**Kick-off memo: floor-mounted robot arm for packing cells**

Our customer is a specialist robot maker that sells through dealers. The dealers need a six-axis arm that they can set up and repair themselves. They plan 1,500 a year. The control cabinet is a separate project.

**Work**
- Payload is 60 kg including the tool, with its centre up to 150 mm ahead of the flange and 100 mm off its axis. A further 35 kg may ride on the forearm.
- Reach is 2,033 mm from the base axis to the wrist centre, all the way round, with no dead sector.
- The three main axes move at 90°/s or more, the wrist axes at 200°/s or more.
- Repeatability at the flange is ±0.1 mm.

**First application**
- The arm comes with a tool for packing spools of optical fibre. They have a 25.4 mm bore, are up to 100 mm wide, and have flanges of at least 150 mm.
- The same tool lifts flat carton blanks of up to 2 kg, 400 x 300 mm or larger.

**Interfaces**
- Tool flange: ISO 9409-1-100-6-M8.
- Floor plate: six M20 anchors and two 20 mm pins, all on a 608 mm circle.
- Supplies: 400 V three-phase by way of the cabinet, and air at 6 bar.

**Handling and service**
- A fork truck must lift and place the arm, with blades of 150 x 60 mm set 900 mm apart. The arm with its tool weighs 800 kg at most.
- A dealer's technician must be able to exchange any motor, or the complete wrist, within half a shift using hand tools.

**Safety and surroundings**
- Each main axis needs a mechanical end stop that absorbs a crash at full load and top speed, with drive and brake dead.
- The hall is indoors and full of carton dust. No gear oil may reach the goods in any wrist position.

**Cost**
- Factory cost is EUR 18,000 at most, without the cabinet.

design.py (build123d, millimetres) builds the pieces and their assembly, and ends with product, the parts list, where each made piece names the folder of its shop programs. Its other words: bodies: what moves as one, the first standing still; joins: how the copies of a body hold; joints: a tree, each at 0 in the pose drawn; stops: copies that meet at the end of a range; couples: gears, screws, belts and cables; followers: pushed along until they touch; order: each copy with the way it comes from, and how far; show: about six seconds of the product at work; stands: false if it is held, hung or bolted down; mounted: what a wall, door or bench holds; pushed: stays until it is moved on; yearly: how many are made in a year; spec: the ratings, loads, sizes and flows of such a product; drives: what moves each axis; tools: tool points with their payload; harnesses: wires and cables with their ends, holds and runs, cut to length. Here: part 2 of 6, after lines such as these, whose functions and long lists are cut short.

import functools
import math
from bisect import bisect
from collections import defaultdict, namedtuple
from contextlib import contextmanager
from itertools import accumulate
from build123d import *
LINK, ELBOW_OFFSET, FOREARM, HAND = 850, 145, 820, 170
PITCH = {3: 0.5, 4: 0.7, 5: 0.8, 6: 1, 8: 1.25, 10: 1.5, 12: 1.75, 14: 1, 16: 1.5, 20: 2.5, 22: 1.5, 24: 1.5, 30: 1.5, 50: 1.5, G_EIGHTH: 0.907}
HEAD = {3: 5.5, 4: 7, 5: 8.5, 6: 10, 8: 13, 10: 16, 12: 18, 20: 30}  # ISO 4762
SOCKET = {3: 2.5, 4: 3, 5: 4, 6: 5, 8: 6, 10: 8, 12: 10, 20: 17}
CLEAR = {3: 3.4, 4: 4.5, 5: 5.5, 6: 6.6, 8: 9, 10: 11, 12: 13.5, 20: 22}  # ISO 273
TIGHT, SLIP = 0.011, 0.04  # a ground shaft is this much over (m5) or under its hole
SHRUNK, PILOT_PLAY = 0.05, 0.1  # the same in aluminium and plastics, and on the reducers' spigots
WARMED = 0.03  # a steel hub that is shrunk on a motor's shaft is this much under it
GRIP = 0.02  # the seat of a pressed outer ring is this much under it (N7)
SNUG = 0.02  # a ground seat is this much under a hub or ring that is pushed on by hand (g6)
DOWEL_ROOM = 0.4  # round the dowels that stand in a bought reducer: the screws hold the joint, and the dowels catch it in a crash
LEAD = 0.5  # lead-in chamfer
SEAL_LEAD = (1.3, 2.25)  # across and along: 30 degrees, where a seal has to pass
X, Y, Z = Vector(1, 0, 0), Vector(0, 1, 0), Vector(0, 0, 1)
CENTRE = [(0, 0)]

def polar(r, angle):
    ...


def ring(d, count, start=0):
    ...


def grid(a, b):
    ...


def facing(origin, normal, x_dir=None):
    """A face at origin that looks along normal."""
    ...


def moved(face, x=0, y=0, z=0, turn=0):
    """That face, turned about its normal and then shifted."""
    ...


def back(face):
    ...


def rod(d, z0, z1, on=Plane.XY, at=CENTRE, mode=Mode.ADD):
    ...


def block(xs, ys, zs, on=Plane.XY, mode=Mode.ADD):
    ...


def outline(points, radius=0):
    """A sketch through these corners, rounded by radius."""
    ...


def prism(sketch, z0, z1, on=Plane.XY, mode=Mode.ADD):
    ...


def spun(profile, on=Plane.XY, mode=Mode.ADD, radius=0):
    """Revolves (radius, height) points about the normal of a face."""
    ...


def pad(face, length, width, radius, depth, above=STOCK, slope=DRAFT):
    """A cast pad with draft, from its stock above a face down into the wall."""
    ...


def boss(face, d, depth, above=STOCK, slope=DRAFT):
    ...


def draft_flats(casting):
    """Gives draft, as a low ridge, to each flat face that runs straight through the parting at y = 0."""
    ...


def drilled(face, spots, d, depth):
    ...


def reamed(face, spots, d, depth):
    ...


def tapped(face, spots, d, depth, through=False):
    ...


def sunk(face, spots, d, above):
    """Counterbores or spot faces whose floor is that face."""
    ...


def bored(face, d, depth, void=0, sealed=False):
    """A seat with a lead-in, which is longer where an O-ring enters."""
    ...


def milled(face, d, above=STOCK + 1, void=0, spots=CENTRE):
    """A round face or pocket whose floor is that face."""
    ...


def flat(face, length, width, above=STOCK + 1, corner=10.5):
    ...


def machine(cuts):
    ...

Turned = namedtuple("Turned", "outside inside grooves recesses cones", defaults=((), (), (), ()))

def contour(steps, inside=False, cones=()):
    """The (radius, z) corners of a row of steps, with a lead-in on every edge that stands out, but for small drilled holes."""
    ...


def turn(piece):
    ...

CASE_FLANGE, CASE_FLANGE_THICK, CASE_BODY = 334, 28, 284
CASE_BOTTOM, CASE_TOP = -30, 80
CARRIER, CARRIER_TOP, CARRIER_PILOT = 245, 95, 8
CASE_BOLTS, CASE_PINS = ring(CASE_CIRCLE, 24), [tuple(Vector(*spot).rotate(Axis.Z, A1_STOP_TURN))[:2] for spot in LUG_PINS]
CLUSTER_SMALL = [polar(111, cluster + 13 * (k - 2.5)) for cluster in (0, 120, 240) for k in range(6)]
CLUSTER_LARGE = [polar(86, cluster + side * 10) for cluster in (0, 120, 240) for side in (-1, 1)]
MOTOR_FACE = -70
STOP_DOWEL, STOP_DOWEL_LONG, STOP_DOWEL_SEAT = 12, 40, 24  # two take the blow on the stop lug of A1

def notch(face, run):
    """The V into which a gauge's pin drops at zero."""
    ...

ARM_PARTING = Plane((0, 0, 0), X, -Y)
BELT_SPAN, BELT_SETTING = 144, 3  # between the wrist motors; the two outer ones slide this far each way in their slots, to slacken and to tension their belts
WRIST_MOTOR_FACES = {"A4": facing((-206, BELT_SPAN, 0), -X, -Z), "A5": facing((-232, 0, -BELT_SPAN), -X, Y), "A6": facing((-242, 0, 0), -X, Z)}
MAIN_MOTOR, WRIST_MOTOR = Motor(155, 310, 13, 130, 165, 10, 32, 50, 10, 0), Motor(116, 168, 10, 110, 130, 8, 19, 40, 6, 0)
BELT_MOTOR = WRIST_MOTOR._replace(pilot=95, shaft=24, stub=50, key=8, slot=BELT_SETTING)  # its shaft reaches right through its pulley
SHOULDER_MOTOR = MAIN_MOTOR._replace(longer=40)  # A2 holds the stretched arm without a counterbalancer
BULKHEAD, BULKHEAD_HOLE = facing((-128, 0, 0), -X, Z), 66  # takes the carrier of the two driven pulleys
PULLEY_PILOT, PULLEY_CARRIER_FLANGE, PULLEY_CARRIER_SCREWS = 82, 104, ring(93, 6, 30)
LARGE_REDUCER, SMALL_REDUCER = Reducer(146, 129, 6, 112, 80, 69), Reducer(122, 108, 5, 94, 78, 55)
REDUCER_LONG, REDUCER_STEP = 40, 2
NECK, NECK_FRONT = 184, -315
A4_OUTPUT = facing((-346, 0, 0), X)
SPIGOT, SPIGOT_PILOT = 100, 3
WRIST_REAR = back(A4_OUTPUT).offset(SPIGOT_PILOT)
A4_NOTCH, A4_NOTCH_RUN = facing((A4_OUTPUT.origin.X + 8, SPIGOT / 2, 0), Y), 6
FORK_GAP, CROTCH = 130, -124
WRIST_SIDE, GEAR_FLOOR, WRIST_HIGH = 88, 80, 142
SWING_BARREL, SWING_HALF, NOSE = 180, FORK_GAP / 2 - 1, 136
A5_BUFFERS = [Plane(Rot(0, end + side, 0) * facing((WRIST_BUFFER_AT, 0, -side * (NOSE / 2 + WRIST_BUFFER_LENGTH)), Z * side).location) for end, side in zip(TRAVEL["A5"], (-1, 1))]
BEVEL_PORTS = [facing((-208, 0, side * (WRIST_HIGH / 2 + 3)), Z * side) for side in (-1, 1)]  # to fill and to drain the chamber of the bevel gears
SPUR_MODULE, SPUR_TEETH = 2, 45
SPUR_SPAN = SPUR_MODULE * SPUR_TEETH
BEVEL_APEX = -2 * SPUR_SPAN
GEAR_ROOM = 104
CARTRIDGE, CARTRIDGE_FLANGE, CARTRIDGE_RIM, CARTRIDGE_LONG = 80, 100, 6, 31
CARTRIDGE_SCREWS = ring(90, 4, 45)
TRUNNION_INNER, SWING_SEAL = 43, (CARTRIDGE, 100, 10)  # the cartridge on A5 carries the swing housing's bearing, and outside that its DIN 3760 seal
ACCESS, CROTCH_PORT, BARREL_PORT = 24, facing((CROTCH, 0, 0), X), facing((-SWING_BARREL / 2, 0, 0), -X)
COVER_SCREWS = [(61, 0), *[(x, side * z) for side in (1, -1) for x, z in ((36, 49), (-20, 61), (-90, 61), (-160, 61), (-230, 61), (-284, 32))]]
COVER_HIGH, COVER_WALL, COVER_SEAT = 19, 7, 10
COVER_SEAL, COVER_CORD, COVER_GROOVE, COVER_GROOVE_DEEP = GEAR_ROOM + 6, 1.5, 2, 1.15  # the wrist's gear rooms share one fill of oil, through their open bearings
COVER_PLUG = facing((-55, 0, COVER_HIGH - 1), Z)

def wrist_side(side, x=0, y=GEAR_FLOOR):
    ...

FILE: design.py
CARTRIDGE_FACES = [wrist_side(1, BEVEL_APEX), wrist_side(-1, BEVEL_APEX), wrist_side(-1)]
A5_OUTPUT = wrist_side(1, y=FORK_GAP / 2)
OUTPUT_PAD = 90
A5_PILOT, A5_FLANGE, A5_FLANGE_SEAT, A5_HEADS = 60, 92, wrist_side(1, y=GEAR_FLOOR - 8), wrist_side(1, y=GEAR_FLOOR - 5)  # of the flange that centres the A5 reducer
A5_PIN, A5_PIN_LONG, A5_PINS = 6, 20, ring(LARGE_REDUCER.bolts, 4, 45)
A5_GAUGE_RADIUS, GAUGE_EAR = 84, 26
A5_GAUGE, A5_NOTCH, A5_NOTCH_RUN = facing((0, SWING_HALF + 18, A5_GAUGE_RADIUS), Y), facing((0, SWING_HALF, A5_GAUGE_RADIUS), Y, Z), 10
TUBE_BEARING = -273  # rear face of the middle tube's front bearing
WRIST_CUTS = [
    *[cut for side in (-1, 1) for cut in (flat(wrist_side(side, -112, WRIST_SIDE), 400, 170), flat(wrist_side(side, -SPUR_SPAN), 2 * SPUR_SPAN + GEAR_ROOM, GEAR_ROOM, 8, 51.5),
                                          tapped(wrist_side(side, y=WRIST_SIDE), COVER_SCREWS, 5, 12), reamed(wrist_side(side, -SPUR_SPAN), CENTRE, 15, 19))],
    *[cut for face, wall in zip(CARTRIDGE_FACES, (28, 28, 13)) for cut in (
        milled(face.offset(-CARTRIDGE_RIM), CARTRIDGE_FLANGE + 1, CARTRIDGE_RIM, 70), bored(face.offset(-CARTRIDGE_RIM), CARTRIDGE, wall, 70, wall < 20), tapped(face.offset(-CARTRIDGE_RIM), CARTRIDGE_SCREWS, 4, 8, wall < 20))],
    milled(A5_FLANGE_SEAT, A5_FLANGE + 1, 8), bored(A5_FLANGE_SEAT, A5_PILOT, 11), drilled(A5_FLANGE_SEAT, ring(LARGE_REDUCER.bolts, 12), CLEAR[6], 11), drilled(A5_FLANGE_SEAT, A5_PINS, A5_PIN + DOWEL_ROOM, 11),
    sunk(A5_GAUGE, CENTRE, GAUGE_EAR + 1, 7), tapped(A5_GAUGE, CENTRE, 12, 16, True),
    milled(WRIST_REAR, 120, void=34), milled(WRIST_REAR.offset(-3), 59, 3, 34), bored(WRIST_REAR.offset(-3), 47, TUBE_BEARING + 9 - WRIST_REAR.origin.X, 36),
    tapped(WRIST_REAR, ring(LARGE_REDUCER.bolts, 12), 6, 15)]
WRIST_HOLES = [*[tapped(face, CENTRE, 8, 15) for face in A5_BUFFERS], *[tapped(face, CENTRE, 16, 20, True) for face in BEVEL_PORTS], tapped(CROTCH_PORT, CENTRE, ACCESS, 15, True)]


def side_outline(grow=0):
    """The wrist body and its covers, seen along A5."""
    half = WRIST_HIGH / 2 + grow
    with BuildSketch() as shape:
        with BuildLine():
            Polyline((0, half), (-245 - grow / 5, half), (-296 - grow, 49 + grow * 0.7), (-296 - grow, -49 - grow * 0.7), (-245 - grow / 5, -half), (0, -half))
            ThreePointArc((0, -half), (half, 0), (0, half))
        make_face()
        fillet(shape.vertices().filter_by_position(Axis.X, -400, -100), 20 + grow)
    return shape.sketch


@functools.cache
def wrist_skin():
    with BuildPart() as skin:
        loft([ARM_PARTING.offset(y) * side_outline(grow) for y, grow in ((-WRIST_SIDE - 3, -0.5), (0, 1.5), (WRIST_SIDE + 3, -0.5))], ruled=True)
        spun([(0, WRIST_REAR.origin.X - 3), (SPIGOT / 2 + 3, WRIST_REAR.origin.X - 3), (SPIGOT / 2 + 3, NECK_FRONT - 1), (75, NECK_FRONT - 1), (75, -298), (71, -280), (60, -250), (0, -250)], facing((0, 0, 0), X))
        for face in BEVEL_PORTS:
            boss(face, 28, 8, 2, 0.3)
        pad(moved(A5_GAUGE, 0, 12), GAUGE_EAR, GAUGE_EAR + 24, GAUGE_EAR / 2 - 0.5, 18, 2)
        draft_flats(skin.part)
    return skin.part


@functools.cache
def wrist_room():
    with BuildPart() as room:
        prism(outline([(CROTCH, -FORK_GAP / 2 - 1), (120, -FORK_GAP / 2 - 1), (120, FORK_GAP / 2 + 1), (CROTCH, FORK_GAP / 2 + 1)], 8), -110, 110)
        for face in A5_BUFFERS:  # the crotch's corners fall back to the buffers' seats
            block((-45, 25), (-FORK_GAP / 2 - 1, FORK_GAP / 2 + 1), (0, 34), face)
        rod(OUTPUT_PAD, -3, 2, A5_OUTPUT, mode=Mode.SUBTRACT)
        chamber = [(-246, 54), (-172, 56), (-137, 26)]
        prism(outline(chamber + [(x, -z) for x, z in chamber[::-1]], 16), -48, 48, ARM_PARTING)
        rod(70, -130, 130, ARM_PARTING, [(BEVEL_APEX, 0)])
        rod(70, 0, 130, ARM_PARTING)
        rod(38, -110, 40, WRIST_REAR)
    return room.part


def make_wrist_body():
    with BuildPart() as body:
        add(wrist_skin())
        add(wrist_room(), mode=Mode.SUBTRACT)
        rod(OUTPUT_PAD + 2, -4, 0, A5_OUTPUT, mode=Mode.SUBTRACT)
        spun([((SPIGOT - SLIP) / 2, -400), (80, -400), (80, NECK_FRONT + 2), ((SPIGOT - SLIP) / 2, NECK_FRONT + 2)], facing((0, 0, 0), X), Mode.SUBTRACT)
        loft([*notch(A4_NOTCH, A4_NOTCH_RUN)], ruled=True, mode=Mode.SUBTRACT)
        machine(WRIST_CUTS + [milled(face, 36) for face in BEVEL_PORTS] + WRIST_HOLES)
    return body.part


COVER_CUTS = [flat(facing((-112, 0, 0), -Z), 400, 170), sunk(Plane.XY.offset(COVER_SEAT), COVER_SCREWS, 13, 10), drilled(Plane.XY.offset(COVER_SEAT), COVER_SCREWS, CLEAR[5], COVER_SEAT),
              milled(COVER_PLUG, 40), tapped(COVER_PLUG, CENTRE, 30, COVER_WALL - 1, True)]


@functools.cache
def cover_skin():
    with BuildPart() as skin:
        extrude(Plane.XY.offset(-2) * side_outline(-0.5), COVER_HIGH + 2, taper=3)
        fillet(skin.faces().sort_by(Axis.Z)[-1].edges(), 10)
    return skin.part


@functools.cache
def cover_room():
    with BuildPart() as room:
        with BuildSketch(Plane.XY.offset(-2)):
            with Locations((-SPUR_SPAN, 0)):
                SlotCenterToCenter(2 * SPUR_SPAN, GEAR_ROOM)
        extrude(amount=COVER_HIGH - COVER_WALL + 2, taper=6)
        mirror(about=Plane.XY.offset(-2))
    return room.part


def make_wrist_cover():
    with BuildPart() as cover:
        add(cover_skin())
        add(cover_room(), mode=Mode.SUBTRACT)
        with BuildSketch():
            with Locations((-SPUR_SPAN, 0)):
                SlotCenterToCenter(2 * SPUR_SPAN, COVER_SEAL + COVER_GROOVE)
                SlotCenterToCenter(2 * SPUR_SPAN, COVER_SEAL - COVER_GROOVE, mode=Mode.SUBTRACT)
        extrude(amount=COVER_GROOVE_DEEP, both=True, mode=Mode.SUBTRACT)
        machine(COVER_CUTS)
    return cover.part


def make_cover_seal():
    with BuildPart() as seal:
        with BuildLine(Plane.XY.offset(COVER_GROOVE_DEEP / 2)):
            for x, side in ((0, -1), (-2 * SPUR_SPAN, 1)):
                Line((-2 * SPUR_SPAN - x, side * COVER_SEAL / 2), (x, side * COVER_SEAL / 2))
                CenterArc((x, 0), COVER_SEAL / 2, 90 * side, 180)
        with BuildSketch(facing((-2 * SPUR_SPAN, -COVER_SEAL / 2, COVER_GROOVE_DEEP / 2), X)):
            Circle(COVER_CORD / 2)
        sweep()
    return seal.part


FLANGE, FLANGE_THICK = 125, 20
A6_OUTPUT = facing((HAND - FLANGE_THICK, 0, 0), X, Z)
NOSE_FRONT = A6_OUTPUT.offset(-3)
NOSE_BEARING = facing((58, 0, 0), X, Z)  # mouth of the seat of the A6 input bearing
SWING_PORTS = [facing((0, -20, side * (SWING_BARREL / 2 - 4)), Z * side) for side in (-1, 1)]  # to fill and to drain
A6_GAUGE = facing((A6_OUTPUT.origin.X + 2.5, FLANGE / 2 + 18, 0), Y)  # in an ear that reaches over the flange's rim
SWING_PAD, SWING_PAD_SCREWS = facing((122, A6_GAUGE.origin.Y, 0), Y), [(0, -13), (0, 13)]  # for the bracket of a tool's hose
SWING_CUTS = [
    *[milled(wrist_side(side, y=SWING_HALF), SWING_BARREL + 10, void=void) for side, void in ((1, 130), (-1, 84))],
    bored(wrist_side(1, y=SWING_HALF), LARGE_REDUCER.outside, REDUCER_LONG - 1, 80), tapped(A5_OUTPUT.offset(-REDUCER_LONG), ring(LARGE_REDUCER.circle, 12, 15), 6, 11),
    bored(wrist_side(-1, y=SWING_HALF), SWING_SEAL[1] - GRIP, SWING_HALF - TRUNNION_INNER, 84, True), milled(wrist_side(-1, y=TRUNNION_INNER - 3), 92, 3, 84),
    milled(NOSE_FRONT, FLANGE + 3, 26, 110), flat(moved(NOSE_FRONT, 0, 13), NOSE + 24, NOSE - 2, 26), bored(NOSE_FRONT, SMALL_REDUCER.outside, REDUCER_LONG - 3, 84),
    milled(NOSE_BEARING, 35, 23, 22), bored(NOSE_BEARING, 32, 9, 22), milled(NOSE_BEARING.offset(-20), 27, 11, 22),
    milled(A6_GAUGE, GAUGE_EAR + 30), flat(SWING_PAD, 38, 60), tapped(SWING_PAD, SWING_PAD_SCREWS, 6, 12),
    *[cut for face in SWING_PORTS for cut in (milled(face, 24), tapped(face, CENTRE, 16, 13, True))]]
SWING_HOLES = [tapped(A6_OUTPUT.offset(-REDUCER_LONG), ring(SMALL_REDUCER.circle, 12, 15), 5, 10), tapped(A6_GAUGE, CENTRE, 12, 17, True), tapped(BARREL_PORT, CENTRE, ACCESS, 14), drilled(BARREL_PORT, CENTRE, ACCESS - PITCH[ACCESS], 52)]

@functools.cache
def swing_skin():
    r, half = SWING_BARREL / 2, SWING_HALF + 3
    with BuildPart() as skin:
        with BuildSketch(Plane.XY):
            with BuildLine():
                Polyline((r - 3, half), (0, half), (0, -half), (r - 7, -half))
                for side, edge, middle in ((-1, 7, 2.3), (1, 3, 1.3)):
                    ThreePointArc((r - edge, side * half), (r - middle, side * half / 2), (r, 0))
            make_face()
        revolve(axis=Axis.Y)
        spun([(0, 20), (62, 20), (62, 88), (NOSE / 2, 104), (NOSE / 2, NOSE_FRONT.origin.X + 3), (0, NOSE_FRONT.origin.X + 5)], facing((0, 0, 0), X, Z))
        pad(moved(A6_GAUGE, -7), GAUGE_EAR + 12, GAUGE_EAR, GAUGE_EAR / 2 - 0.5, 28, 2)
        pad(SWING_PAD, 22, 44, 6, 22, 2)
    return skin.part


@functools.cache
def swing_room():
    with BuildPart() as room:
        spun([(0, -100), (42, -100), (42, -36), (66, -36), (74, -28), (76, -2), (68, 6), (0, 6)], wrist_side(1, y=0))
        block((42.5, 100), (-46, 10), (-90, 90), mode=Mode.SUBTRACT)  # the wall that carries the A6 input bearing
        spun([(0, 0), (41, 0), (41, 28), (68, 28), (70, 67), (68, 100), (0, 100)], wrist_side(1, y=0))
        spun([(0, 80), (30, 80), (43, 93), (43, 113), (57, 113), (58, 190), (0, 190)], facing((0, 0, 0), X, Z))
        rod(22, 30, 85, facing((0, 0, 0), X, Z))
    return room.part


def make_swing_housing():
    with BuildPart() as housing:
        add(swing_skin())
        add(swing_room(), mode=Mode.SUBTRACT)
        machine(SWING_CUTS + SWING_HOLES)
        loft([*notch(A5_NOTCH, A5_NOTCH_RUN)], ruled=True, mode=Mode.SUBTRACT)
    return housing.part


# ---------------------------------------------------------------- gear teeth and keys
PRESSURE = math.radians(20)
BACKLASH, WRIST_BACKLASH = 0.02, 0.06  # off each tooth, in modules; the wrist's gears have room for what the quench moves, as their flanks are not ground
KEYS = {5: (5, 3, 2.3), 6: (6, 3.5, 2.8), 8: (7, 4, 3.3), 10: (8, 5, 3.3)}  # DIN 6885 A, by width: height, and depths in the shaft and in the hub
KEY, KEY_LONG = 5, 12  # in the shafts of 15
KEY_SEAT = KEYS[KEY][1]
SPLINE_MODULE, SPLINE_TEETH = 0.8, {"A4": 42, "A5": 30, "A5 bevel": 28, "A6": 17}  # involute splines of the three drive shafts
SPLINE_PLAY, RUN_OUT = 0.015, 9  # on each flank of a hub; the hob's relief


def flank(module, teeth, shift=0.0, count=5, dedendum=1.25, backlash=BACKLASH):
    """One flank from root to tip, as (radius, angle from the tooth's middle in radians)."""
    def involute(angle):
        return math.tan(angle) - angle

    pitch = module * teeth / 2
    base, root, tip = pitch * math.cos(PRESSURE), pitch + module * (shift - dedendum), pitch + module * (shift + 1)
    half = module * (math.pi / 2 + 2 * shift * math.tan(PRESSURE) - backlash) / (2 * pitch) + involute(PRESSURE)
    start = max(base, root)
    curve = [(r := start + (tip - start) * k / (count - 1), half - involute(math.acos(base / r))) for k in range(count)]
    return [(root, half)] * (root < base) + curve


def spur_outline(module, teeth, shift=0.0, backlash=BACKLASH):
    """An involute wheel with a tooth on +x."""
    side, edges = flank(module, teeth, shift, backlash=backlash), []
    for k in range(teeth):
        up, down, onward = [[Vector(*polar(r, 360 * (k + ahead) / teeth + way * math.degrees(a))) for r, a in side] for ahead, way in ((0, -1), (0, 1), (1, -1))]
        edges += [Edge.make_spline(up[-5:]), Edge.make_line(up[-1], down[-1]), Edge.make_spline(down[-5:]), Edge.make_line(down[0], onward[0])]
        edges += [Edge.make_line(points[0], points[1]) for points in (up, down) if len(side) > 5]
    return Face(Wire(edges))


def key_face(d, z):
    """The floor of a key seat on the +x side of a shaft."""
    return facing((round(d) / 2 - KEY_SEAT, 0, z), X, Z)


def key_seat(d, z):
    with BuildSketch() as seat:
        SlotOverall(KEY_LONG, KEY)
    prism(seat.sketch, 0, KEY, key_face(d, z), Mode.SUBTRACT)


def keyway_top(bore, wide=KEY):
    return round(bore) / 2 + KEYS[wide][2]


def keyway(bore, z0, z1, wide=KEY):
    block((0, keyway_top(bore, wide)), (-wide / 2, wide / 2), (z0, z1), mode=Mode.SUBTRACT)


def key_recess(motor, floor):
    """The slotting tool runs out into this at the floor of a blind bore."""
    return [(2 * keyway_top(motor.shaft, motor.key) + 0.4, floor - 4, floor)]


def cut_teeth(module, teeth, z0, z1, shift=0.0, backlash=BACKLASH):
    with BuildSketch() as gaps:
        Circle(module * (teeth / 2 + 3))
        add(spur_outline(module, teeth, shift, backlash), mode=Mode.SUBTRACT)
    prism(gaps.sketch, z0, z1, mode=Mode.SUBTRACT)


Spline = namedtuple("Spline", "teeth tip relief bore")
SPLINES = {axis: Spline(teeth, *[round(SPLINE_MODULE * (teeth + more), 1) for more in (2, -2.6, -1)]) for axis, teeth in SPLINE_TEETH.items()}


def spline_corners(spline):
    """The outline of the broach for a splined hub."""
    side = [(r, a + SPLINE_PLAY / r) for r, a in flank(SPLINE_MODULE, spline.teeth, 0, 4, 0.5)]
    side = [(side[0][0] - 0.1, side[0][1]), *side, (side[-1][0] + 0.15, 0)]
    return [polar(r, 360 * k / spline.teeth + way * math.degrees(a)) for k in range(spline.teeth) for way, points in ((-1, side), (1, side[-2::-1])) for r, a in points]


def splined_bore(spline, z0, z1):
    prism(outline(spline_corners(spline)), z0, z1, mode=Mode.SUBTRACT)


def turned_piece(piece, keys=(), cuts=(), splines=()):
    with BuildPart() as part:
        turn(piece)
        for d, z in keys:
            key_seat(d, z)
        for teeth, z0, z1 in splines:
            cut_teeth(SPLINE_MODULE, teeth, z0, z1)
        if cuts:
            machine(cuts)
    return part.part


def make_key():
    with BuildPart() as key:
        with BuildSketch():
            SlotOverall(KEY_LONG - 0.1, KEY)
        extrude(amount=KEY)
    return key.part


# ---------------------------------------------------------------- servomotors: the flange's face on z = 0, the shaft along +z
RoundSocket = namedtuple("RoundSocket", "thread flange high mouth")
M23, M40 = RoundSocket(23, 28, 28, 22), RoundSocket(40, 40, 32, 30)
MOTOR_CAP, MOTOR_CAP_HIGH, MOTOR_STEP, MOTOR_SEAM = 40, 16, 5, 0.14  # the slotted cap over the shaft's end; the seam's place is a share of the length
MOTOR_SOCKETS = {MAIN_MOTOR: [(M23, -24, -262), (M23, 24, -294)], SHOULDER_MOTOR: [(M40, 24, -328), (M23, -24, -302)],
                 **dict.fromkeys((WRIST_MOTOR, BELT_MOTOR), [(M23, -17, -116), (M23, 17, -150)])}  # power and resolver, on the +x side
MOTOR_NAMES = {MAIN_MOTOR: "Main motor", SHOULDER_MOTOR: "Shoulder motor", WRIST_MOTOR: "Wrist motor", BELT_MOTOR: "Belt motor"}


def rotor_profile(motor, gap=0.0):
    """Shaft, magnet drum, brake disc and resolver."""
    s, end = motor.shaft / 2 + gap / 10, -motor.length
    points = [(0, motor.stub), (s - LEAD, motor.stub), (s, motor.stub - LEAD)]
    for r, front, rear in ((0.26, 0.14, 0.6), (0.33, 0.7, 0.74), (0.13, 0.85, 0.93)):
        points += [(s, front * end + gap), (r * motor.side + gap, front * end + gap), (r * motor.side + gap, rear * end - gap), (s, rear * end - gap)]
    return [(r, z - motor.longer * (z < end / 2)) for r, z in points[:-1] + [(0, points[-1][1])]]


def motor_case(motor):
    half, length, rear = motor.side / 2, motor.length + motor.longer, -0.8 * motor.length - motor.longer
    corner = motor.circle / 2 / math.sqrt(2) - HEAD[motor.screw] / 2 - 3 - motor.slot * 2 / 3
    with BuildPart() as case:
        prism(outline(grid(motor.side, motor.side), motor.side / 10), -motor.flange, 0)
        with BuildSketch(Plane.XY.offset(rear)):
            Rectangle(motor.side - 2, motor.side - 2)
            with Locations(*grid(2 * corner + 50, 2 * corner + 50)):
                RectangleRounded(50, 50, 10, mode=Mode.SUBTRACT)  # room for the screws
        extrude(amount=-rear - motor.flange)
        with BuildSketch(Plane.XY.offset(-length)) as cap:
            Rectangle(motor.side, motor.side)
            chamfer(cap.vertices(), 2 * (half - corner) - 7)
            Rectangle(motor.side, 2 * corner)
        extrude(amount=length + rear)
        chamfer(case.faces().sort_by(Axis.Z)[0].edges(), 2)
        spun([(half + 1, -1), (half + 3, MOTOR_STEP), (motor.side, MOTOR_STEP), (motor.side, -1)], Plane.XY.offset(-length), Mode.SUBTRACT)  # the cover's corners lie lower than its round middle
        rod(MOTOR_CAP, -length - MOTOR_CAP_HIGH, -length)
        cap_top = back(Plane.XY).offset(length + MOTOR_CAP_HIGH)
        spun([(MOTOR_CAP / 2 + r, z) for r, z in grid(2, 1)], cap_top.offset(-4), Mode.SUBTRACT)
        block((-10, 10), (-1, 1), (-2, 0), cap_top, Mode.SUBTRACT)
        for side in (-1, 1):  # the seam of the brake's housing, and the sunk screw behind it
            flank = facing((0, side * (half - 1), rear), Y * side, Z)
            block((MOTOR_SEAM * motor.length, MOTOR_SEAM * motor.length + 1), (-half, half), (-0.5, 0), flank, Mode.SUBTRACT)
            screw = moved(flank, 12, side * (corner - 10))
            spun([(HEAD[5] / 2, 0), (5.5, 0), (5.5, -3), (HEAD[5] / 2, -3)], screw, Mode.SUBTRACT)
            prism(outline(ring(SOCKET[5] / math.cos(math.pi / 6), 6)), -3, 0, screw, Mode.SUBTRACT)
        rod(motor.pilot - SLIP, 0, 3.5)
        with BuildSketch():
            with Locations(*ring(motor.circle, 4, 45)):
                SlotCenterToCenter(2 * motor.slot, CLEAR[motor.screw], 90) if motor.slot else Circle(CLEAR[motor.screw] / 2)
        extrude(amount=-motor.flange, mode=Mode.SUBTRACT)
        spun(rotor_profile(motor, 0.3), mode=Mode.SUBTRACT)
    return case.part


def make_main_motor():
    return motor_case(MAIN_MOTOR)


def make_shoulder_motor():
    return motor_case(SHOULDER_MOTOR)


def make_wrist_motor():
    return motor_case(WRIST_MOTOR)


def make_belt_motor():
    return motor_case(BELT_MOTOR)


def make_rotor(motor):
    """With the key in its shaft."""
    high, sunk_by, _ = KEYS[motor.key]
    with BuildPart() as rotor:
        spun(rotor_profile(motor))
        with BuildSketch(facing((motor.shaft / 2 - sunk_by, 0, motor.stub / 2 + 1), X, Z)):
            SlotOverall(0.8 * motor.stub, motor.key)
        extrude(amount=high)
    return rotor.part


def make_angled_socket(size=M23):
    """With its mouth toward +x."""
    mouth, r = facing((size.mouth, 0, size.high), X), size.thread / 2
    rear = -size.mouth - r - 4.5
    with BuildPart() as socket:
        prism(outline(grid(size.flange, size.flange), 4), 0, 5)
        rod(size.thread - 1, 5, size.high)
        spun([(0, rear), (r - 3.5, rear), (r + 1.5, rear + 5), (r + 1.5, -8), (r, -8), (r, 0), (0, 0)], mouth)
    return socket.part


def make_straight_socket():
    with BuildPart() as socket:
        prism(outline(grid(M23.flange, M23.flange), 4), 0, 5)
        rod(M23.thread, 5, M23.mouth)
    return socket.part


# ---------------------------------------------------------------- main reducers
RING_PINS, CRANK_RADIUS, INPUT_MODULE, INPUT_SHIFT = 40, 63, 2, 0.4
INPUT_TEETH = {141: (14, 49), 171: (12, 51)}  # pinion and crank wheel, by ratio
MAIN_RATIO = {"A1": 141, "A2": 171, "A3": 141}
WIDER = {141: 0, 171: 12}  # by ratio: the unit of A2 has wider cycloid discs, pins and crank bearings, and is that much longer toward its motor
CRANK_ANGLES = (60, 180, 300)
WHEEL_BOTTOM, WHEEL_TOP = 79, 91
O_RING_ROOT, O_RING_CORD, O_RING_GROOVE = 240.2, 3, 3.9
CARRIER_O_RING, ADAPTER_O_RING = CARRIER_TOP - 3.5, CASE_BOTTOM + 4.4
ADAPTER_RIM, ADAPTER_SCREWS = -42, ring(265, 8, 22.5)
PINION_HUB, SEAL_FLOOR = 50, -56
PINION_SEAL = (PINION_HUB, 68, 8)
ADAPTER = Turned([(204, MOTOR_FACE, ADAPTER_RIM), (280, ADAPTER_RIM, CASE_BOTTOM), (CARRIER - PILOT_PLAY, CASE_BOTTOM, CASE_BOTTOM + 8)],
                 [(MAIN_MOTOR.pilot, MOTOR_FACE, MOTOR_FACE + 4.5), (PINION_SEAL[1], MOTOR_FACE + 4.5, SEAL_FLOOR), (PINION_HUB + 4, SEAL_FLOOR, CASE_BOTTOM + 8)],
                 [(O_RING_ROOT, ADAPTER_O_RING - O_RING_GROOVE / 2, ADAPTER_O_RING + O_RING_GROOVE / 2)])
ADAPTER_FACE, OIL_PORTS = facing((0, 0, MOTOR_FACE), -Z), ring(179, 2, 90)  # above and below the motor, to fill and to drain
ADAPTER_CUTS = [tapped(ADAPTER_FACE, ring(MAIN_MOTOR.circle, 4, 45), 10, 20), drilled(facing((0, 0, ADAPTER_RIM), -Z), ADAPTER_SCREWS, CLEAR[6], CASE_BOTTOM - ADAPTER_RIM),
                tapped(ADAPTER_FACE, OIL_PORTS, 16, 15), drilled(ADAPTER_FACE, OIL_PORTS, CLEAR[6], ADAPTER.outside[-1][2] - MOTOR_FACE)]


@functools.cache
def make_reducer_case(wider=0):
    body, flange, bore, bottom = (CASE_BODY - PILOT_PLAY) / 2, CASE_FLANGE / 2, CARRIER / 2, CASE_BOTTOM - wider
    with BuildPart() as case:
        spun([(bore, bottom + SEAL_LEAD[1]), (bore + SEAL_LEAD[0], bottom), (body - 1, bottom), (body, bottom + 1), (body, 0), (flange, 0), (flange, CASE_FLANGE_THICK - 1), (flange - 1, CASE_FLANGE_THICK), (body, CASE_FLANGE_THICK),
              (body, CASE_TOP - 2), (body - 2, CASE_TOP), (bore, CASE_TOP), (bore, 50), (bore - 14, 50), (bore - 14, 10 - wider), (bore, 10 - wider)])
        machine([drilled(Plane.XY.offset(CASE_FLANGE_THICK), CASE_BOLTS, CLEAR[10], CASE_FLANGE_THICK), reamed(Plane.XY.offset(CASE_FLANGE_THICK), CASE_PINS, STOP_DOWEL, STOP_DOWEL_SEAT), *case_threads(wider)])
    return case.part


def case_threads(wider=0):
    return [tapped(facing((0, 0, CASE_BOTTOM - wider), -Z), ADAPTER_SCREWS, 6, 11)]


CARRIER_THREADS = [tapped(Plane.XY.offset(CARRIER_TOP), CLUSTER_SMALL, 10, 20), tapped(Plane.XY.offset(CARRIER_TOP), CLUSTER_LARGE, 12, 20)]


def crank_profile(wider, gap=0.0):
    return [(0, -8 - wider - gap), (15 + gap, -8 - wider - gap), (15 + gap, 10 - wider - gap), (45 + gap, 10 - wider - gap), (45 + gap, 50 + gap), (15 + gap, 50 + gap), (15 + gap, WHEEL_BOTTOM), (0, WHEEL_BOTTOM)]


@functools.cache
def make_reducer_carrier(wider=0):
    d, bottom = CARRIER - PILOT_PLAY, CASE_BOTTOM + 9 - wider
    with BuildPart() as carrier:
        turn(Turned([(d, bottom, 9.95 - wider), (d - 29, 9.95 - wider, 50.05), (d, 50.05, CARRIER_TOP)], [(PINION_HUB + 4, bottom, CARRIER_TOP)],
                    [(O_RING_ROOT, CARRIER_O_RING - O_RING_GROOVE / 2, CARRIER_O_RING + O_RING_GROOVE / 2)]))
        for angle in CRANK_ANGLES:
            crank = moved(Plane.XY, CRANK_RADIUS, turn=angle)
            rod(107, WHEEL_BOTTOM - 2, CARRIER_TOP, crank, mode=Mode.SUBTRACT)
            spun(crank_profile(wider, 0.05), crank, Mode.SUBTRACT)
        machine(CARRIER_THREADS)
    return carrier.part


def make_reducer_crank(ratio):
    with BuildPart() as crank:
        spun(crank_profile(WIDER[ratio]))
        prism(spur_outline(INPUT_MODULE, INPUT_TEETH[ratio][1], -INPUT_SHIFT), WHEEL_BOTTOM, WHEEL_TOP)
    return crank.part


def pinion_blank(ratio):
    """Its hub is keyed to the motor's shaft, and shrunk on it."""
    face = MOTOR_FACE - WIDER[ratio]
    start, floor, teeth = face + 4, face + MAIN_MOTOR.stub, (WHEEL_BOTTOM - 2, WHEEL_TOP + 2)
    tip = INPUT_MODULE * (INPUT_TEETH[ratio][0] + 2 + 2 * INPUT_SHIFT)
    return Turned([(PINION_HUB, start, floor + 12), (tip, floor + 12, teeth[1])], [(MAIN_MOTOR.shaft - WARMED, start, floor), (0, floor, teeth[1])], [(20, floor + 16, teeth[0])],
                  key_recess(MAIN_MOTOR, floor), [(PINION_HUB, floor + 12, *SEAL_LEAD)])


def input_pinion(ratio):
    blank = pinion_blank(ratio)
    with BuildPart() as pinion:
        turn(blank)
        cut_teeth(INPUT_MODULE, INPUT_TEETH[ratio][0], blank.grooves[0][2], blank.outside[-1][2], INPUT_SHIFT)
        keyway(*blank.inside[0], MAIN_MOTOR.key)
    return pinion.part


def make_pinion_14():
    return input_pinion(141)


def make_pinion_12():
    return input_pinion(171)


def make_motor_adapter():
    return turned_piece(ADAPTER, cuts=ADAPTER_CUTS)


# ---------------------------------------------------------------- belts and drive shafts in the arm
# The two driven pulleys have their own bearings, in a carrier that is built on the bench. The wrist's three shafts plug into them and the coupling,
# so the wrist comes off as a unit with its eight screws, and motors and belts stay.
BELT_PITCH, BELT_WIDE, PULLEY_TEETH = 8, 20, 28  # HTD 8M
BELT_LAND, BELT_BACK, BELT_TOOTH, BELT_TOOTH_HIGH, BELT_ROOT = 0.7, 1.5, 2.5, 3.4, 0.8
GROOVE_ROOT, GROOVE_TIP, GROOVE_DEEP, GROOVE_FLARE = 2.65, 1, 3.6, 5.3  # ISO 13050, H8M: two radii, the depth, and the degrees of each flank
PULLEY_PITCH = BELT_PITCH * PULLEY_TEETH / math.pi
PULLEY, PULLEY_FACE, PULLEY_FLANGE = round(PULLEY_PITCH - 2 * BELT_LAND, 1), 22, 78
BELT_AT = {axis: WRIST_MOTOR_FACES[axis].origin.X + 24 for axis in ("A4", "A5")}  # where the pulleys' teeth begin, along the arm
BEARINGS = {"6002": (15, 32, 9), "6005": (25, 47, 12), "6806": (30, 42, 7), "6907": (35, 55, 10), "6910": (50, 72, 12), "6816": (80, 100, 10)}
SHAFT = 15  # the seats of all small gears
Clip = namedtuple("Clip", "shaft groove thick wide")  # DIN 471
SMALL_CLIP, LARGE_CLIP = Clip(SHAFT, 14.3, 1, 2.2), Clip(50, 47, 2, 5.1)


def clip_groove(z, clip=SMALL_CLIP):
    return [(clip.groove, z, z + clip.thick + 0.1)]


# Heights on a pulley count from where its teeth begin, and those of the carrier as on the A4 pulley.
CARRIER_BEARINGS, A5_HUB_BEARINGS, BELT_STEP = (25, 45), {"6907": 0, "6806": 25}, BELT_AT["A4"] - BELT_AT["A5"]
PULLEY_CLIP, PULLEY_SEAT = CARRIER_BEARINGS[1] + BEARINGS["6910"][2], BULKHEAD.origin.X - BELT_AT["A4"]
PULLEY_HEADS, MOUTH = PULLEY_SEAT - 8, (1.8, 3)  # the cone that leads a shaft into its hub
MOTOR_PULLEY = Turned([(40, -18, -2), (PULLEY_FLANGE, -2, 0), (PULLEY, 0, PULLEY_FACE)], [(BELT_MOTOR.shaft - WARMED, -18, PULLEY_FACE)])
A4_PULLEY = Turned([(PULLEY, 0, PULLEY_FACE), (PULLEY_FLANGE, PULLEY_FACE, 24), (55, 24, CARRIER_BEARINGS[0]), (50 + TIGHT, CARRIER_BEARINGS[0], 62)],
                   [(55 - GRIP, 0, 10), (50, 10, 18), (42 - GRIP, 18, 32), (39, 32, 36), (SPLINES["A4"].bore, 36, 62)], clip_groove(PULLEY_CLIP, LARGE_CLIP), (), [(SPLINES["A4"].bore, 62, *MOUTH)])
A5_PULLEY = Turned([(PULLEY, 0, PULLEY_FACE), (PULLEY_FLANGE, PULLEY_FACE, 24), (40, 24, BELT_STEP), (35 + TIGHT, BELT_STEP, 37), (33, 37, 51), (30 + TIGHT, 51, 58)],
                   [(36, 0, 16), (27, 16, 33), (SPLINES["A5"].bore, 33, 58)], cones=[(SPLINES["A5"].bore, 58, *MOUTH)])
PULLEY_CARRIER = Turned([(PULLEY_PILOT, CARRIER_BEARINGS[0], PULLEY_HEADS), (PULLEY_CARRIER_FLANGE, PULLEY_HEADS, PULLEY_SEAT), (PULLEY_PILOT - SLIP, PULLEY_SEAT, PULLEY_SEAT + 5)],
                        [(72, CARRIER_BEARINGS[0], 37), (67, 37, CARRIER_BEARINGS[1]), (72, CARRIER_BEARINGS[1], PULLEY_SEAT + 5)])
PULLEY_CARRIER_CUTS = [drilled(back(Plane.XY.offset(PULLEY_HEADS)), PULLEY_CARRIER_SCREWS, CLEAR[5], PULLEY_SEAT - PULLEY_HEADS)]
COUPLING = Turned([(32, 4, 47), (24, 47, 64)], [(WRIST_MOTOR.shaft - WARMED, 4, WRIST_MOTOR.stub + 2), (SPLINES["A6"].bore, WRIST_MOTOR.stub + 2, 64)], (),
                  key_recess(WRIST_MOTOR, WRIST_MOTOR.stub + 2), [(SPLINES["A6"].bore, 64, *MOUTH)])  # from the A6 motor's flange

BEVEL_MODULE, BEVEL_TEETH = 3, {"small": 14, "large": 24}
BEVEL_FRONT = {"small": 16.5, "large": 31}  # from the apex
SMALL_BEVEL_BACK, SIDE_BEVEL_BACK, TUBE_BEVEL_BACK = 30, 46, BEVEL_APEX - TUBE_BEARING - BEARINGS["6005"][2]
SMALL_BEVEL_KEY, TUBE_BEVEL_SPLINE = SMALL_BEVEL_BACK - KEY_LONG / 2, (50, 61)
APEX = FOREARM + BEVEL_APEX  # along the arm
A4_INPUT, A4_INPUT_SEAT, A4_INPUT_SPLINE = FOREARM + A4_OUTPUT.origin.X - REDUCER_LONG, 36, (21, 35)
TUBE_SEAL, SHAFT_SEAL, SEAL_TRACK = (30, 42, 7), (16, 26, 7), (25, 30, 17)  # outside and inside the middle tube, these keep the gear oil out of the arm
PILOT_BACK, SHAFT_SEAL_BACK = BEVEL_FRONT["large"] + BEARINGS["6002"][2], TUBE_BEVEL_SPLINE[0] - 1  # in the tube's bevel gear, from the apex
BEVEL_SHIM = (SHAFT + 0.1, 21, BEVEL_FRONT["large"] - SMALL_BEVEL_BACK)  # DIN 988; its thickness is picked to set each mesh by its contact pattern
# A gear that goes on inside a casting is pushed on by hand. A screw in the shaft's end, which stops short of the gear's face, clamps it and the bearings' inner rings.
END_WASHER, END_SCREW, END_GAP = (CLEAR[5], 22, 3.5), (5, 16), 0.5
BEVEL_SHAFT_END = BEVEL_FRONT["small"] + END_GAP
TRACK_AT, TUBE_SEAL_AT = FOREARM + TUBE_BEARING - SEAL_TRACK[2], TUBE_BEARING - 10
# An oil-filled bronze bush shortens the inner shaft's span to 695, so that it whirls above 4000 rpm, against its 2950. It rubs at 4.9 m/s at most, and bears 6.
# It stops on a shoulder in a bored seat of the middle tube, and is sized there with a mandrel.
STEADY, STEADY_AT, MIDDLE_BORE = (SHAFT_SEAL[0] + 0.06, 20 + WARMED, 20), -101, 18
# Splines, as teeth, from and to. At the front a tube is also pressed into its hub, which centres and holds it.
OUTER_TUBE_SPLINES = [(SPLINE_TEETH["A4"], -144, -119), (SPLINE_TEETH["A4"], *[A4_INPUT + z for z in A4_INPUT_SPLINE])]
MIDDLE_TUBE_SPLINES = [(SPLINE_TEETH["A5"], -171, -149), (SPLINE_TEETH["A5 bevel"], *[APEX - z for z in TUBE_BEVEL_SPLINE[::-1]])]
INNER_SHAFT_SPLINES = [(SPLINE_TEETH["A6"], -196, -177)]


def drive_tube(ends, d, bore, seat, shoulder, counterbores=()):
    (_, start, rear), (_, front, finish) = ends
    first, last = [next(spline for spline in SPLINES.values() if spline.teeth == teeth) for teeth, _, _ in ends]
    return Turned([(first.tip, start, rear + RUN_OUT), (d, rear + RUN_OUT, shoulder), (seat, shoulder, front - RUN_OUT), (last.tip, front - RUN_OUT, finish)],
                  [*counterbores, (bore, counterbores[-1][2] if counterbores else start, finish)], [(first.relief, rear, rear + RUN_OUT), (last.relief, front - RUN_OUT, front)])


def inner_shaft():
    (_, start, rear), spline, shoulder = INNER_SHAFT_SPLINES[0], SPLINES["A6"], APEX - PILOT_BACK - BEVEL_SHIM[2]
    return Turned([(spline.tip, start, rear + RUN_OUT), (SHAFT_SEAL[0], rear + RUN_OUT, shoulder), (SHAFT - SNUG, shoulder, APEX - BEVEL_SHAFT_END)], (), [(spline.relief, rear, rear + RUN_OUT)],
                  cones=[(SHAFT_SEAL[0], shoulder, 0.1, 0.5)])


def end_thread(shaft, way=1):
    """For the screw that clamps a gear on that end."""
    return [tapped(facing((0, 0, shaft.outside[-1][2] if way > 0 else shaft.outside[0][1]), Z * way), CENTRE, END_SCREW[0], 14)]


OUTER_TUBE = drive_tube(OUTER_TUBE_SPLINES, 38, 28, A4_INPUT_SEAT + WARMED, A4_INPUT)
MIDDLE_TUBE = drive_tube(MIDDLE_TUBE_SPLINES, 26, MIDDLE_BORE, SEAL_TRACK[0] + TIGHT, TRACK_AT,
                         [(round(STEADY[1]) + PILOT_PLAY, MIDDLE_TUBE_SPLINES[0][1], STEADY_AT), (round(STEADY[1]), STEADY_AT, STEADY_AT + STEADY[2])])
INNER_SHAFT, INNER_SHAFT_KEYS = inner_shaft(), [(SHAFT, APEX - SMALL_BEVEL_KEY)]
BEARING_SLEEVE = Turned([(58, WRIST_REAR.origin.X, WRIST_REAR.origin.X + 2.8), (47 - SLIP, WRIST_REAR.origin.X + 2.8, TUBE_BEARING)],
                        [(38, WRIST_REAR.origin.X, TUBE_SEAL_AT), (TUBE_SEAL[1], TUBE_SEAL_AT, TUBE_BEARING)])  # it goes in with sealant


def pulley_groove():
    """One side of the groove on +x: the centre of its root, the normal of its flank, and the centre of the radius at the tooth's tip."""
    root, along, normal = Vector(PULLEY / 2 - GROOVE_DEEP + GROOVE_ROOT, 0), Vector(*polar(1, GROOVE_FLARE)), Vector(*polar(1, 90 + GROOVE_FLARE))
    start = root + normal * (GROOVE_ROOT + GROOVE_TIP)
    return root, normal, start + along * (math.sqrt((PULLEY / 2 - GROOVE_TIP) ** 2 - start.dot(normal) ** 2) - start.dot(along))


def pulley(blank, spline=None):
    root, normal, tip = pulley_groove()
    rim = tip.normalized() * PULLEY / 2
    with BuildSketch() as groove:
        with BuildLine():
            RadiusArc(root - X * GROOVE_ROOT, root + normal * GROOVE_ROOT, GROOVE_ROOT)
            Line(root + normal * GROOVE_ROOT, tip - normal * GROOVE_TIP)
            RadiusArc(tip - normal * GROOVE_TIP, rim, -GROOVE_TIP)
            Polyline(rim, rim + X, (rim.X + 1, 0))
            mirror(about=Plane.XZ)
        make_face()
    with BuildPart() as wheel:
        turn(blank)
        with BuildSketch():
            with PolarLocations(0, PULLEY_TEETH):
                add(groove.sketch)
        extrude(amount=PULLEY_FACE, mode=Mode.SUBTRACT)
        splined_bore(spline, *blank.inside[-1][1:]) if spline else keyway(*blank.inside[0], BELT_MOTOR.key)
    return wheel.part


def make_motor_pulley():
    return pulley(MOTOR_PULLEY)


def make_a4_pulley():
    return pulley(A4_PULLEY, SPLINES["A4"])


def make_a5_pulley():
    return pulley(A5_PULLEY, SPLINES["A5"])


def make_pulley_carrier():
    return turned_piece(PULLEY_CARRIER, cuts=PULLEY_CARRIER_CUTS)


def make_belt():
    """Round the drive shaft at the origin and a motor on +x."""
    r, half = PULLEY / 2 - BELT_TOOTH_HIGH + BELT_TOOTH, PULLEY_TEETH // 2
    teeth = [(x + polar(r, a)[0], polar(r, a)[1]) for x, start in ((0, 90), (BELT_SPAN, -90)) for a in [start + 180 * k / half for k in range(half + 1)]]
    teeth += [(BELT_PITCH * k, side * r) for k in range(1, BELT_SPAN // BELT_PITCH) for side in (-1, 1)]
    with BuildPart() as belt:
        with BuildSketch() as band:
            with Locations((BELT_SPAN / 2, 0)):
                SlotCenterToCenter(BELT_SPAN, PULLEY_PITCH + 2 * BELT_BACK)
                SlotCenterToCenter(BELT_SPAN, PULLEY, mode=Mode.SUBTRACT)
            with Locations(*teeth):
                Circle(BELT_TOOTH)
            inside = band.face().inner_wires()[0]
            lands = [edge for edge in inside.edges() if edge.geom_type == GeomType.LINE or edge.radius > 2 * BELT_TOOTH]
            fillet([corner for land in lands for corner in land.vertices()], BELT_ROOT)
        extrude(amount=BELT_WIDE)
    return belt.part


def make_coupling():
    with BuildPart() as coupling:
        turn(COUPLING)
        keyway(*COUPLING.inside[0], WRIST_MOTOR.key)
        splined_bore(SPLINES["A6"], *COUPLING.inside[1][1:])
    return coupling.part


def make_outer_tube():
    return turned_piece(OUTER_TUBE, splines=OUTER_TUBE_SPLINES)


def make_middle_tube():
    return turned_piece(MIDDLE_TUBE, splines=MIDDLE_TUBE_SPLINES)


def make_inner_shaft():
    return turned_piece(INNER_SHAFT, INNER_SHAFT_KEYS, end_thread(INNER_SHAFT), INNER_SHAFT_SPLINES)


def make_bearing_sleeve():
    return turned_piece(BEARING_SLEEVE)


def make_bearing_ring(size, outer):
    bore, outside, wide = BEARINGS[size]
    between, near, far = bore + 0.32 * (outside - bore), wide / 3, 2 * wide / 3
    inside = [(between + 0.06, 0, near + 0.03), (between - 1.94, near + 0.03, far - 0.03), (between + 0.06, far - 0.03, wide)]
    with BuildPart() as race:
        turn(Turned([(outside, 0, wide)], inside) if outer else Turned([(between, 0, wide)], [(bore, 0, wide)], [(between - 2, near, far)]))
    return race.part


# ---------------------------------------------------------------- gearing in the wrist
# Heights of the cross shafts and their gears count from the A4 line. Of each 6002 only the ring that turns against its load is tight, which takes 9 of its 11 to 25 microns of play.
CARTRIDGE_INNER = GEAR_FLOOR - CARTRIDGE_LONG
SPUR_BOTTOM, SPUR_TOP = GEAR_FLOOR + 2, GEAR_FLOOR + 14
SPUR_SEAT = (SHAFT - SNUG, GEAR_FLOOR, SPUR_TOP - END_GAP)

SPUR_TIP = SPUR_MODULE * (SPUR_TEETH + 2)
IDLER_BEARING = SPUR_BOTTOM + 1.5
IDLER_CLIP = IDLER_BEARING + BEARINGS["6002"][2]
CARTRIDGE_HEADS = GEAR_FLOOR - 2.5
A5_INPUT_FACE, A6_INPUT_FACE = FORK_GAP / 2 - 4, A6_OUTPUT.origin.X - REDUCER_LONG
A5_BEARING = GEAR_FLOOR - BEARINGS["6002"][2]
SPUR_GEAR = Turned([(24, GEAR_FLOOR, SPUR_BOTTOM), (SPUR_TIP, SPUR_BOTTOM, SPUR_TOP)], [(SHAFT, GEAR_FLOOR, SPUR_TOP)])
GEAR_WINDOWS = [drilled(Plane.XY.offset(SPUR_TOP), ring(58, 6, 30), 16, SPUR_TOP - SPUR_BOTTOM)]
IDLER_GEAR = Turned([(SPUR_TIP, SPUR_BOTTOM, SPUR_TOP)], [(27, SPUR_BOTTOM, IDLER_BEARING), (32 - TIGHT, IDLER_BEARING, SPUR_TOP)])
IDLER_PIN = Turned([(SHAFT + SHRUNK, GEAR_FLOOR - 13, GEAR_FLOOR), (20, GEAR_FLOOR, IDLER_BEARING), (SHAFT - TIGHT, IDLER_BEARING, SPUR_TOP + 4.5)], (), clip_groove(IDLER_CLIP))  # the cover keeps it captive
BEARING_CARTRIDGE = Turned([(CARTRIDGE - SLIP, CARTRIDGE_INNER, GEAR_FLOOR - CARTRIDGE_RIM), (CARTRIDGE_FLANGE, GEAR_FLOOR - CARTRIDGE_RIM, GEAR_FLOOR)],
                           [(32, CARTRIDGE_INNER, CARTRIDGE_INNER + 9), (27, CARTRIDGE_INNER + 9, GEAR_FLOOR - 9), (32, GEAR_FLOOR - 9, GEAR_FLOOR)])
# The cartridge on A5 is of steel, hardened and ground for the seal's lip; an O-ring shuts its seat in the cheek.
TRUNNION_RING, TRUNNION_RING_AT = CARTRIDGE - COVER_GROOVE_DEEP, GEAR_FLOOR - CARTRIDGE_RIM - 4.5
TRUNNION = Turned([(CARTRIDGE - SNUG, TRUNNION_INNER, GEAR_FLOOR - CARTRIDGE_RIM), BEARING_CARTRIDGE.outside[1]], [(66, TRUNNION_INNER, CARTRIDGE_INNER), *BEARING_CARTRIDGE.inside],
                  [(TRUNNION_RING - COVER_GROOVE_DEEP, TRUNNION_RING_AT - COVER_GROOVE / 2, TRUNNION_RING_AT + COVER_GROOVE / 2)], cones=[(CARTRIDGE, TRUNNION_INNER, *SEAL_LEAD)])
BEARING_SPACER = Turned([(20, *BEARING_CARTRIDGE.inside[1][1:])], [(SHAFT + 0.1, *BEARING_CARTRIDGE.inside[1][1:])])
CARTRIDGE_CUTS = [sunk(Plane.XY.offset(CARTRIDGE_HEADS), CARTRIDGE_SCREWS, 7.5, 3), drilled(Plane.XY.offset(CARTRIDGE_HEADS), CARTRIDGE_SCREWS, CLEAR[4], 4)]
LONG_CROSS_SHAFT = Turned([(SHAFT + TIGHT, BEVEL_FRONT["small"], SMALL_BEVEL_BACK + BEVEL_SHIM[2]), (20, SMALL_BEVEL_BACK + BEVEL_SHIM[2], CARTRIDGE_INNER), (SHAFT + TIGHT, CARTRIDGE_INNER, GEAR_FLOOR), SPUR_SEAT])
SHORT_CROSS_SHAFT = Turned([(SHAFT + TIGHT, BEVEL_FRONT["large"], SIDE_BEVEL_BACK + BEVEL_SHIM[2]), (20, SIDE_BEVEL_BACK + BEVEL_SHIM[2], CARTRIDGE_INNER), (SHAFT + TIGHT, CARTRIDGE_INNER, GEAR_FLOOR), SPUR_SEAT])
A5_INPUT_SHAFT = Turned([(SHAFT - SLIP, A5_INPUT_FACE - 34, A5_INPUT_FACE), (20, A5_INPUT_FACE, A5_BEARING), (SHAFT + TIGHT, A5_BEARING, GEAR_FLOOR), SPUR_SEAT])
# It centres the A5 reducer in the fork, carries the input shaft's bearing, and spreads the screws' load over the cheek.
A5_CENTRING = Turned([(A5_PILOT - GRIP, A5_OUTPUT.origin.Y - SPIGOT_PILOT + LEAD, A5_FLANGE_SEAT.origin.Y), (A5_FLANGE, A5_FLANGE_SEAT.origin.Y, A5_HEADS.origin.Y), (44, A5_HEADS.origin.Y, GEAR_FLOOR + 1.2)],
                     [(32, A5_OUTPUT.origin.Y - SPIGOT_PILOT + LEAD, GEAR_FLOOR), (27, GEAR_FLOOR, GEAR_FLOOR + 1.2)])
A5_CENTRING_CUTS = [drilled(Plane.XY.offset(A5_HEADS.origin.Y), ring(LARGE_REDUCER.bolts, 12), CLEAR[6], 3), drilled(Plane.XY.offset(A5_HEADS.origin.Y), A5_PINS, A5_PIN + DOWEL_ROOM, 3)]
A6_INPUT_SHAFT = Turned([(SHAFT - SNUG, BEVEL_SHAFT_END, NOSE_BEARING.origin.X - 9), (SHAFT + TIGHT, NOSE_BEARING.origin.X - 9, NOSE_BEARING.origin.X),
                         (20, NOSE_BEARING.origin.X, A6_INPUT_FACE), (SHAFT - SLIP, A6_INPUT_FACE, A6_INPUT_FACE + 34)])
# this takes the thrust of the bevel gear on the A6 input shaft
BEVEL_SPACER = Turned([(20, SMALL_BEVEL_BACK, NOSE_BEARING.origin.X - 9)], [(SHAFT + 0.1, SMALL_BEVEL_BACK, NOSE_BEARING.origin.X - 9)])
SPUR_KEY = (SHAFT, GEAR_FLOOR + KEY_LONG / 2)
LONG_CROSS_KEYS = [(SHAFT, SMALL_BEVEL_KEY), SPUR_KEY]
SHORT_CROSS_KEYS = [(SHAFT, (BEVEL_FRONT["large"] + SIDE_BEVEL_BACK) / 2), SPUR_KEY]
A5_INPUT_KEYS = [(SHAFT, A5_INPUT_FACE - 17), SPUR_KEY]
A6_INPUT_KEYS = [(SHAFT, SMALL_BEVEL_KEY), (SHAFT, A6_INPUT_FACE + 17)]
# size, hub, bores, the angle of the first tooth, and its spline if it has no key
Bevel = namedtuple("Bevel", "size hub inside phase spline", defaults=(None,))
SMALL_BEVEL = Bevel("small", 28, [(SHAFT, BEVEL_FRONT["small"], SMALL_BEVEL_BACK)], 0)
SIDE_BEVEL = Bevel("large", 40, [(SHAFT, BEVEL_FRONT["large"], SIDE_BEVEL_BACK)], 0)
TUBE_BEVEL = Bevel("large", 35, [(32 - TIGHT, BEVEL_FRONT["large"], PILOT_BACK), (SHAFT_SEAL[1], PILOT_BACK, SHAFT_SEAL_BACK), (SPLINES["A5 bevel"].bore, SHAFT_SEAL_BACK, TUBE_BEVEL_SPLINE[1] + 1),
                                 (SEAL_TRACK[0] - GRIP, TUBE_BEVEL_SPLINE[1] + 1, TUBE_BEVEL_BACK)], 180 / BEVEL_TEETH["large"], SPLINES["A5 bevel"])


def bevel_gap(size, count=5):
    """Half of the round root and one flank of the gap on +x, at the teeth's outer end; the apex is the origin."""
    pitch = BEVEL_MODULE * BEVEL_TEETH[size] / 2
    teeth, slant = BEVEL_TEETH[size] * math.sqrt(2), math.sqrt(0.5)
    side = [(r * math.cos(math.pi / teeth - a) - pitch / slant, r * math.sin(math.pi / teeth - a)) for r, a in flank(BEVEL_MODULE, teeth, 0, count, 0.85, WRIST_BACKLASH)[-count:]]
    start, half = side[0]
    root = [(start - (start + 1.25 * BEVEL_MODULE) * c, half * s) for c, s in ring(2, 4 * (count - 1))[:count]]
    return [[Vector(pitch + h * slant, w, pitch - h * slant) for h, w in curve] for curve in (root, side)]


def bevel_blank(gear):
    """The outside from the front face over the tip and back cones to the hub."""
    pitch, step, front, rear = BEVEL_MODULE * BEVEL_TEETH[gear.size] / 2, BEVEL_MODULE * math.sqrt(0.5), BEVEL_FRONT[gear.size], gear.inside[-1][2]
    tip = (pitch + 0.85 * step, pitch - 0.85 * step)
    return [(front * tip[0] / tip[1], front), tip, (tip[0], tip[1] + 1), (pitch - 1.6 * step, pitch + 1.6 * step + 1), (gear.hub / 2, pitch + 1.6 * step + 1), (gear.hub / 2, rear - LEAD), (gear.hub / 2 - LEAD, rear)]


def bevel_gear(gear):
    root, side = bevel_gap(gear.size)
    other_root, other = [[Vector(p.X, -p.Y, p.Z) for p in curve] for curve in (root, side)]
    over = Vector(1, 0, -1)
    mouth = Wire([*[Edge.make_spline(points) for points in (side, other_root[:0:-1] + root, other)], *Wire.make_polygon([side[-1], side[-1] + over, other[-1] + over, other[-1]], close=False).edges()])
    gap = Solid.make_loft([mouth.transform_geometry(Matrix([[f, 0, 0, 0], [0, f, 0, 0], [0, 0, f, 0]])) for f in (0.6, 1.2)], True)
    teeth = BEVEL_TEETH[gear.size]
    with BuildPart() as wheel:
        spun(bevel_blank(gear) + contour(gear.inside, True)[::-1])
        add([Rot(0, 0, gear.phase + 360 * (k + 0.5) / teeth) * gap for k in range(teeth)], mode=Mode.SUBTRACT)
        splined_bore(gear.spline, *gear.inside[-2][1:]) if gear.spline else keyway(*gear.inside[0])
    return wheel.part


def make_small_bevel_gear():
    return bevel_gear(SMALL_BEVEL)


def make_side_bevel_gear():
    return bevel_gear(SIDE_BEVEL)


def make_tube_bevel_gear():
    return bevel_gear(TUBE_BEVEL)


def make_spur_gear():
    with BuildPart() as gear:
        turn(SPUR_GEAR)
        cut_teeth(SPUR_MODULE, SPUR_TEETH, SPUR_BOTTOM, SPUR_TOP, backlash=WRIST_BACKLASH)
        machine(GEAR_WINDOWS)
        keyway(SHAFT, GEAR_FLOOR, SPUR_TOP)
    return gear.part


def make_idler_gear():
    with BuildPart() as gear:
        turn(IDLER_GEAR)
        cut_teeth(SPUR_MODULE, SPUR_TEETH, SPUR_BOTTOM, SPUR_TOP, backlash=WRIST_BACKLASH)
        machine(GEAR_WINDOWS)
    return gear.part


def make_bevel_spacer():
    return turned_piece(BEVEL_SPACER)


def make_bearing_spacer():
    return turned_piece(BEARING_SPACER)


def make_trunnion():
    return turned_piece(TRUNNION, cuts=CARTRIDGE_CUTS)


def make_idler_pin():
    return turned_piece(IDLER_PIN)


def make_bearing_cartridge():
    return turned_piece(BEARING_CARTRIDGE, cuts=CARTRIDGE_CUTS)


def make_long_cross_shaft():
    return turned_piece(LONG_CROSS_SHAFT, LONG_CROSS_KEYS, end_thread(LONG_CROSS_SHAFT))


def make_short_cross_shaft():
    return turned_piece(SHORT_CROSS_SHAFT, SHORT_CROSS_KEYS, end_thread(SHORT_CROSS_SHAFT))


def make_a5_input_shaft():
    return turned_piece(A5_INPUT_SHAFT, A5_INPUT_KEYS, end_thread(A5_INPUT_SHAFT))


def make_a6_input_shaft():
    return turned_piece(A6_INPUT_SHAFT, A6_INPUT_KEYS, end_thread(A6_INPUT_SHAFT, -1))


def make_a5_centring_flange():
    return turned_piece(A5_CENTRING, cuts=A5_CENTRING_CUTS)


def make_circlip(size):
    r, wide = size.groove / 2, size.wide
    with BuildPart() as clip:
        with BuildSketch():
            with Locations((-wide / 4, 0)):
                Circle(r + 0.75 * wide)
            with Locations(*[(r + 0.65 * wide, side * 1.2 * wide) for side in (-1, 1)]):
                Circle(0.8 * wide)
                Circle(0.3 * wide, mode=Mode.SUBTRACT)
            Circle(r, mode=Mode.SUBTRACT)
            with Locations((r, 0)):
                Rectangle(4 * wide, 0.7 * wide, mode=Mode.SUBTRACT)
        extrude(amount=size.thick)
    return clip.part


# ---------------------------------------------------------------- wrist reducers: the output's face on z = 0
WRIST_REDUCERS = {"A4": LARGE_REDUCER, "A5": LARGE_REDUCER, "A6": SMALL_REDUCER}
REDUCER_BORE = {"A4": A4_INPUT_SEAT, "A5": SHAFT, "A6": SHAFT}
REDUCER_INPUT, REDUCER_BACK = 50, 3
CASE_RING = 94.5  # the O-ring between a case's back and the swing housing, inside the screws


def reducer_rib(d, gap=0.0):
    """Where one ring of a reducer runs in the next."""
    return [(d / 2 + gap, -30 - gap), (d / 2 + 1 + gap, -30 - gap), (d / 2 + 1 + gap, -20 + gap), (d / 2 + gap, -20 + gap)]


def case_heads(size):
    return -REDUCER_STEP - size.screw - 0.5


def output_threads(axis):
    return [] if axis == "A4" else [tapped(Plane.XY, ring(WRIST_REDUCERS[axis].bolts, 12, 15 * (axis == "A6")), 6, 13)]


def make_wrist_reducer_case(axis):
    size = WRIST_REDUCERS[axis]
    with BuildPart() as case:
        spun([*contour([(size.outside - SLIP, -REDUCER_LONG, -REDUCER_STEP)])[::-1], (size.output / 2 + 0.03, -REDUCER_LONG), *reducer_rib(size.output, 0.03), (size.output / 2 + 0.03, -REDUCER_STEP)])
        rod(CLEAR[size.screw], -REDUCER_LONG, 0, at=ring(size.circle, 12, 15), mode=Mode.SUBTRACT)
        if axis != "A4":  # closed behind, and screwed from the front
            rod(size.output + 1, -REDUCER_LONG, REDUCER_BACK - REDUCER_LONG)
            rod(REDUCER_INPUT + 0.06, -REDUCER_LONG, 0, mode=Mode.SUBTRACT)
            spun([(CASE_RING / 2 + u, v - REDUCER_LONG) for u, v in grid(COVER_GROOVE, 2 * COVER_GROOVE_DEEP)], mode=Mode.SUBTRACT)
            rod(HEAD[size.screw] + 0.8, case_heads(size), 0, at=ring(size.circle, 12, 15), mode=Mode.SUBTRACT)
    return case.part


def make_wrist_reducer_output(axis):
    size, bore = WRIST_REDUCERS[axis], REDUCER_INPUT / 2 + 0.03
    rear = -REDUCER_LONG + (REDUCER_BACK + 0.5) * (axis != "A4")
    with BuildPart() as output:
        spun([(size.output / 2, rear), *reducer_rib(size.output), (size.output / 2, -LEAD), (size.output / 2 - LEAD, 0), (bore, 0), *reducer_rib(REDUCER_INPUT, 0.03)[::-1], (bore, rear)])
        machine(output_threads(axis) or [bored(Plane.XY, SPIGOT, SPIGOT_PILOT), drilled(Plane.XY, ring(size.bolts, 12), CLEAR[6], REDUCER_LONG)])
        if axis == "A5":
            machine([bored(Plane.XY, A5_PILOT, SPIGOT_PILOT), reamed(Plane.XY, A5_PINS, A5_PIN, A5_PIN_LONG / 2)])
    return output.part
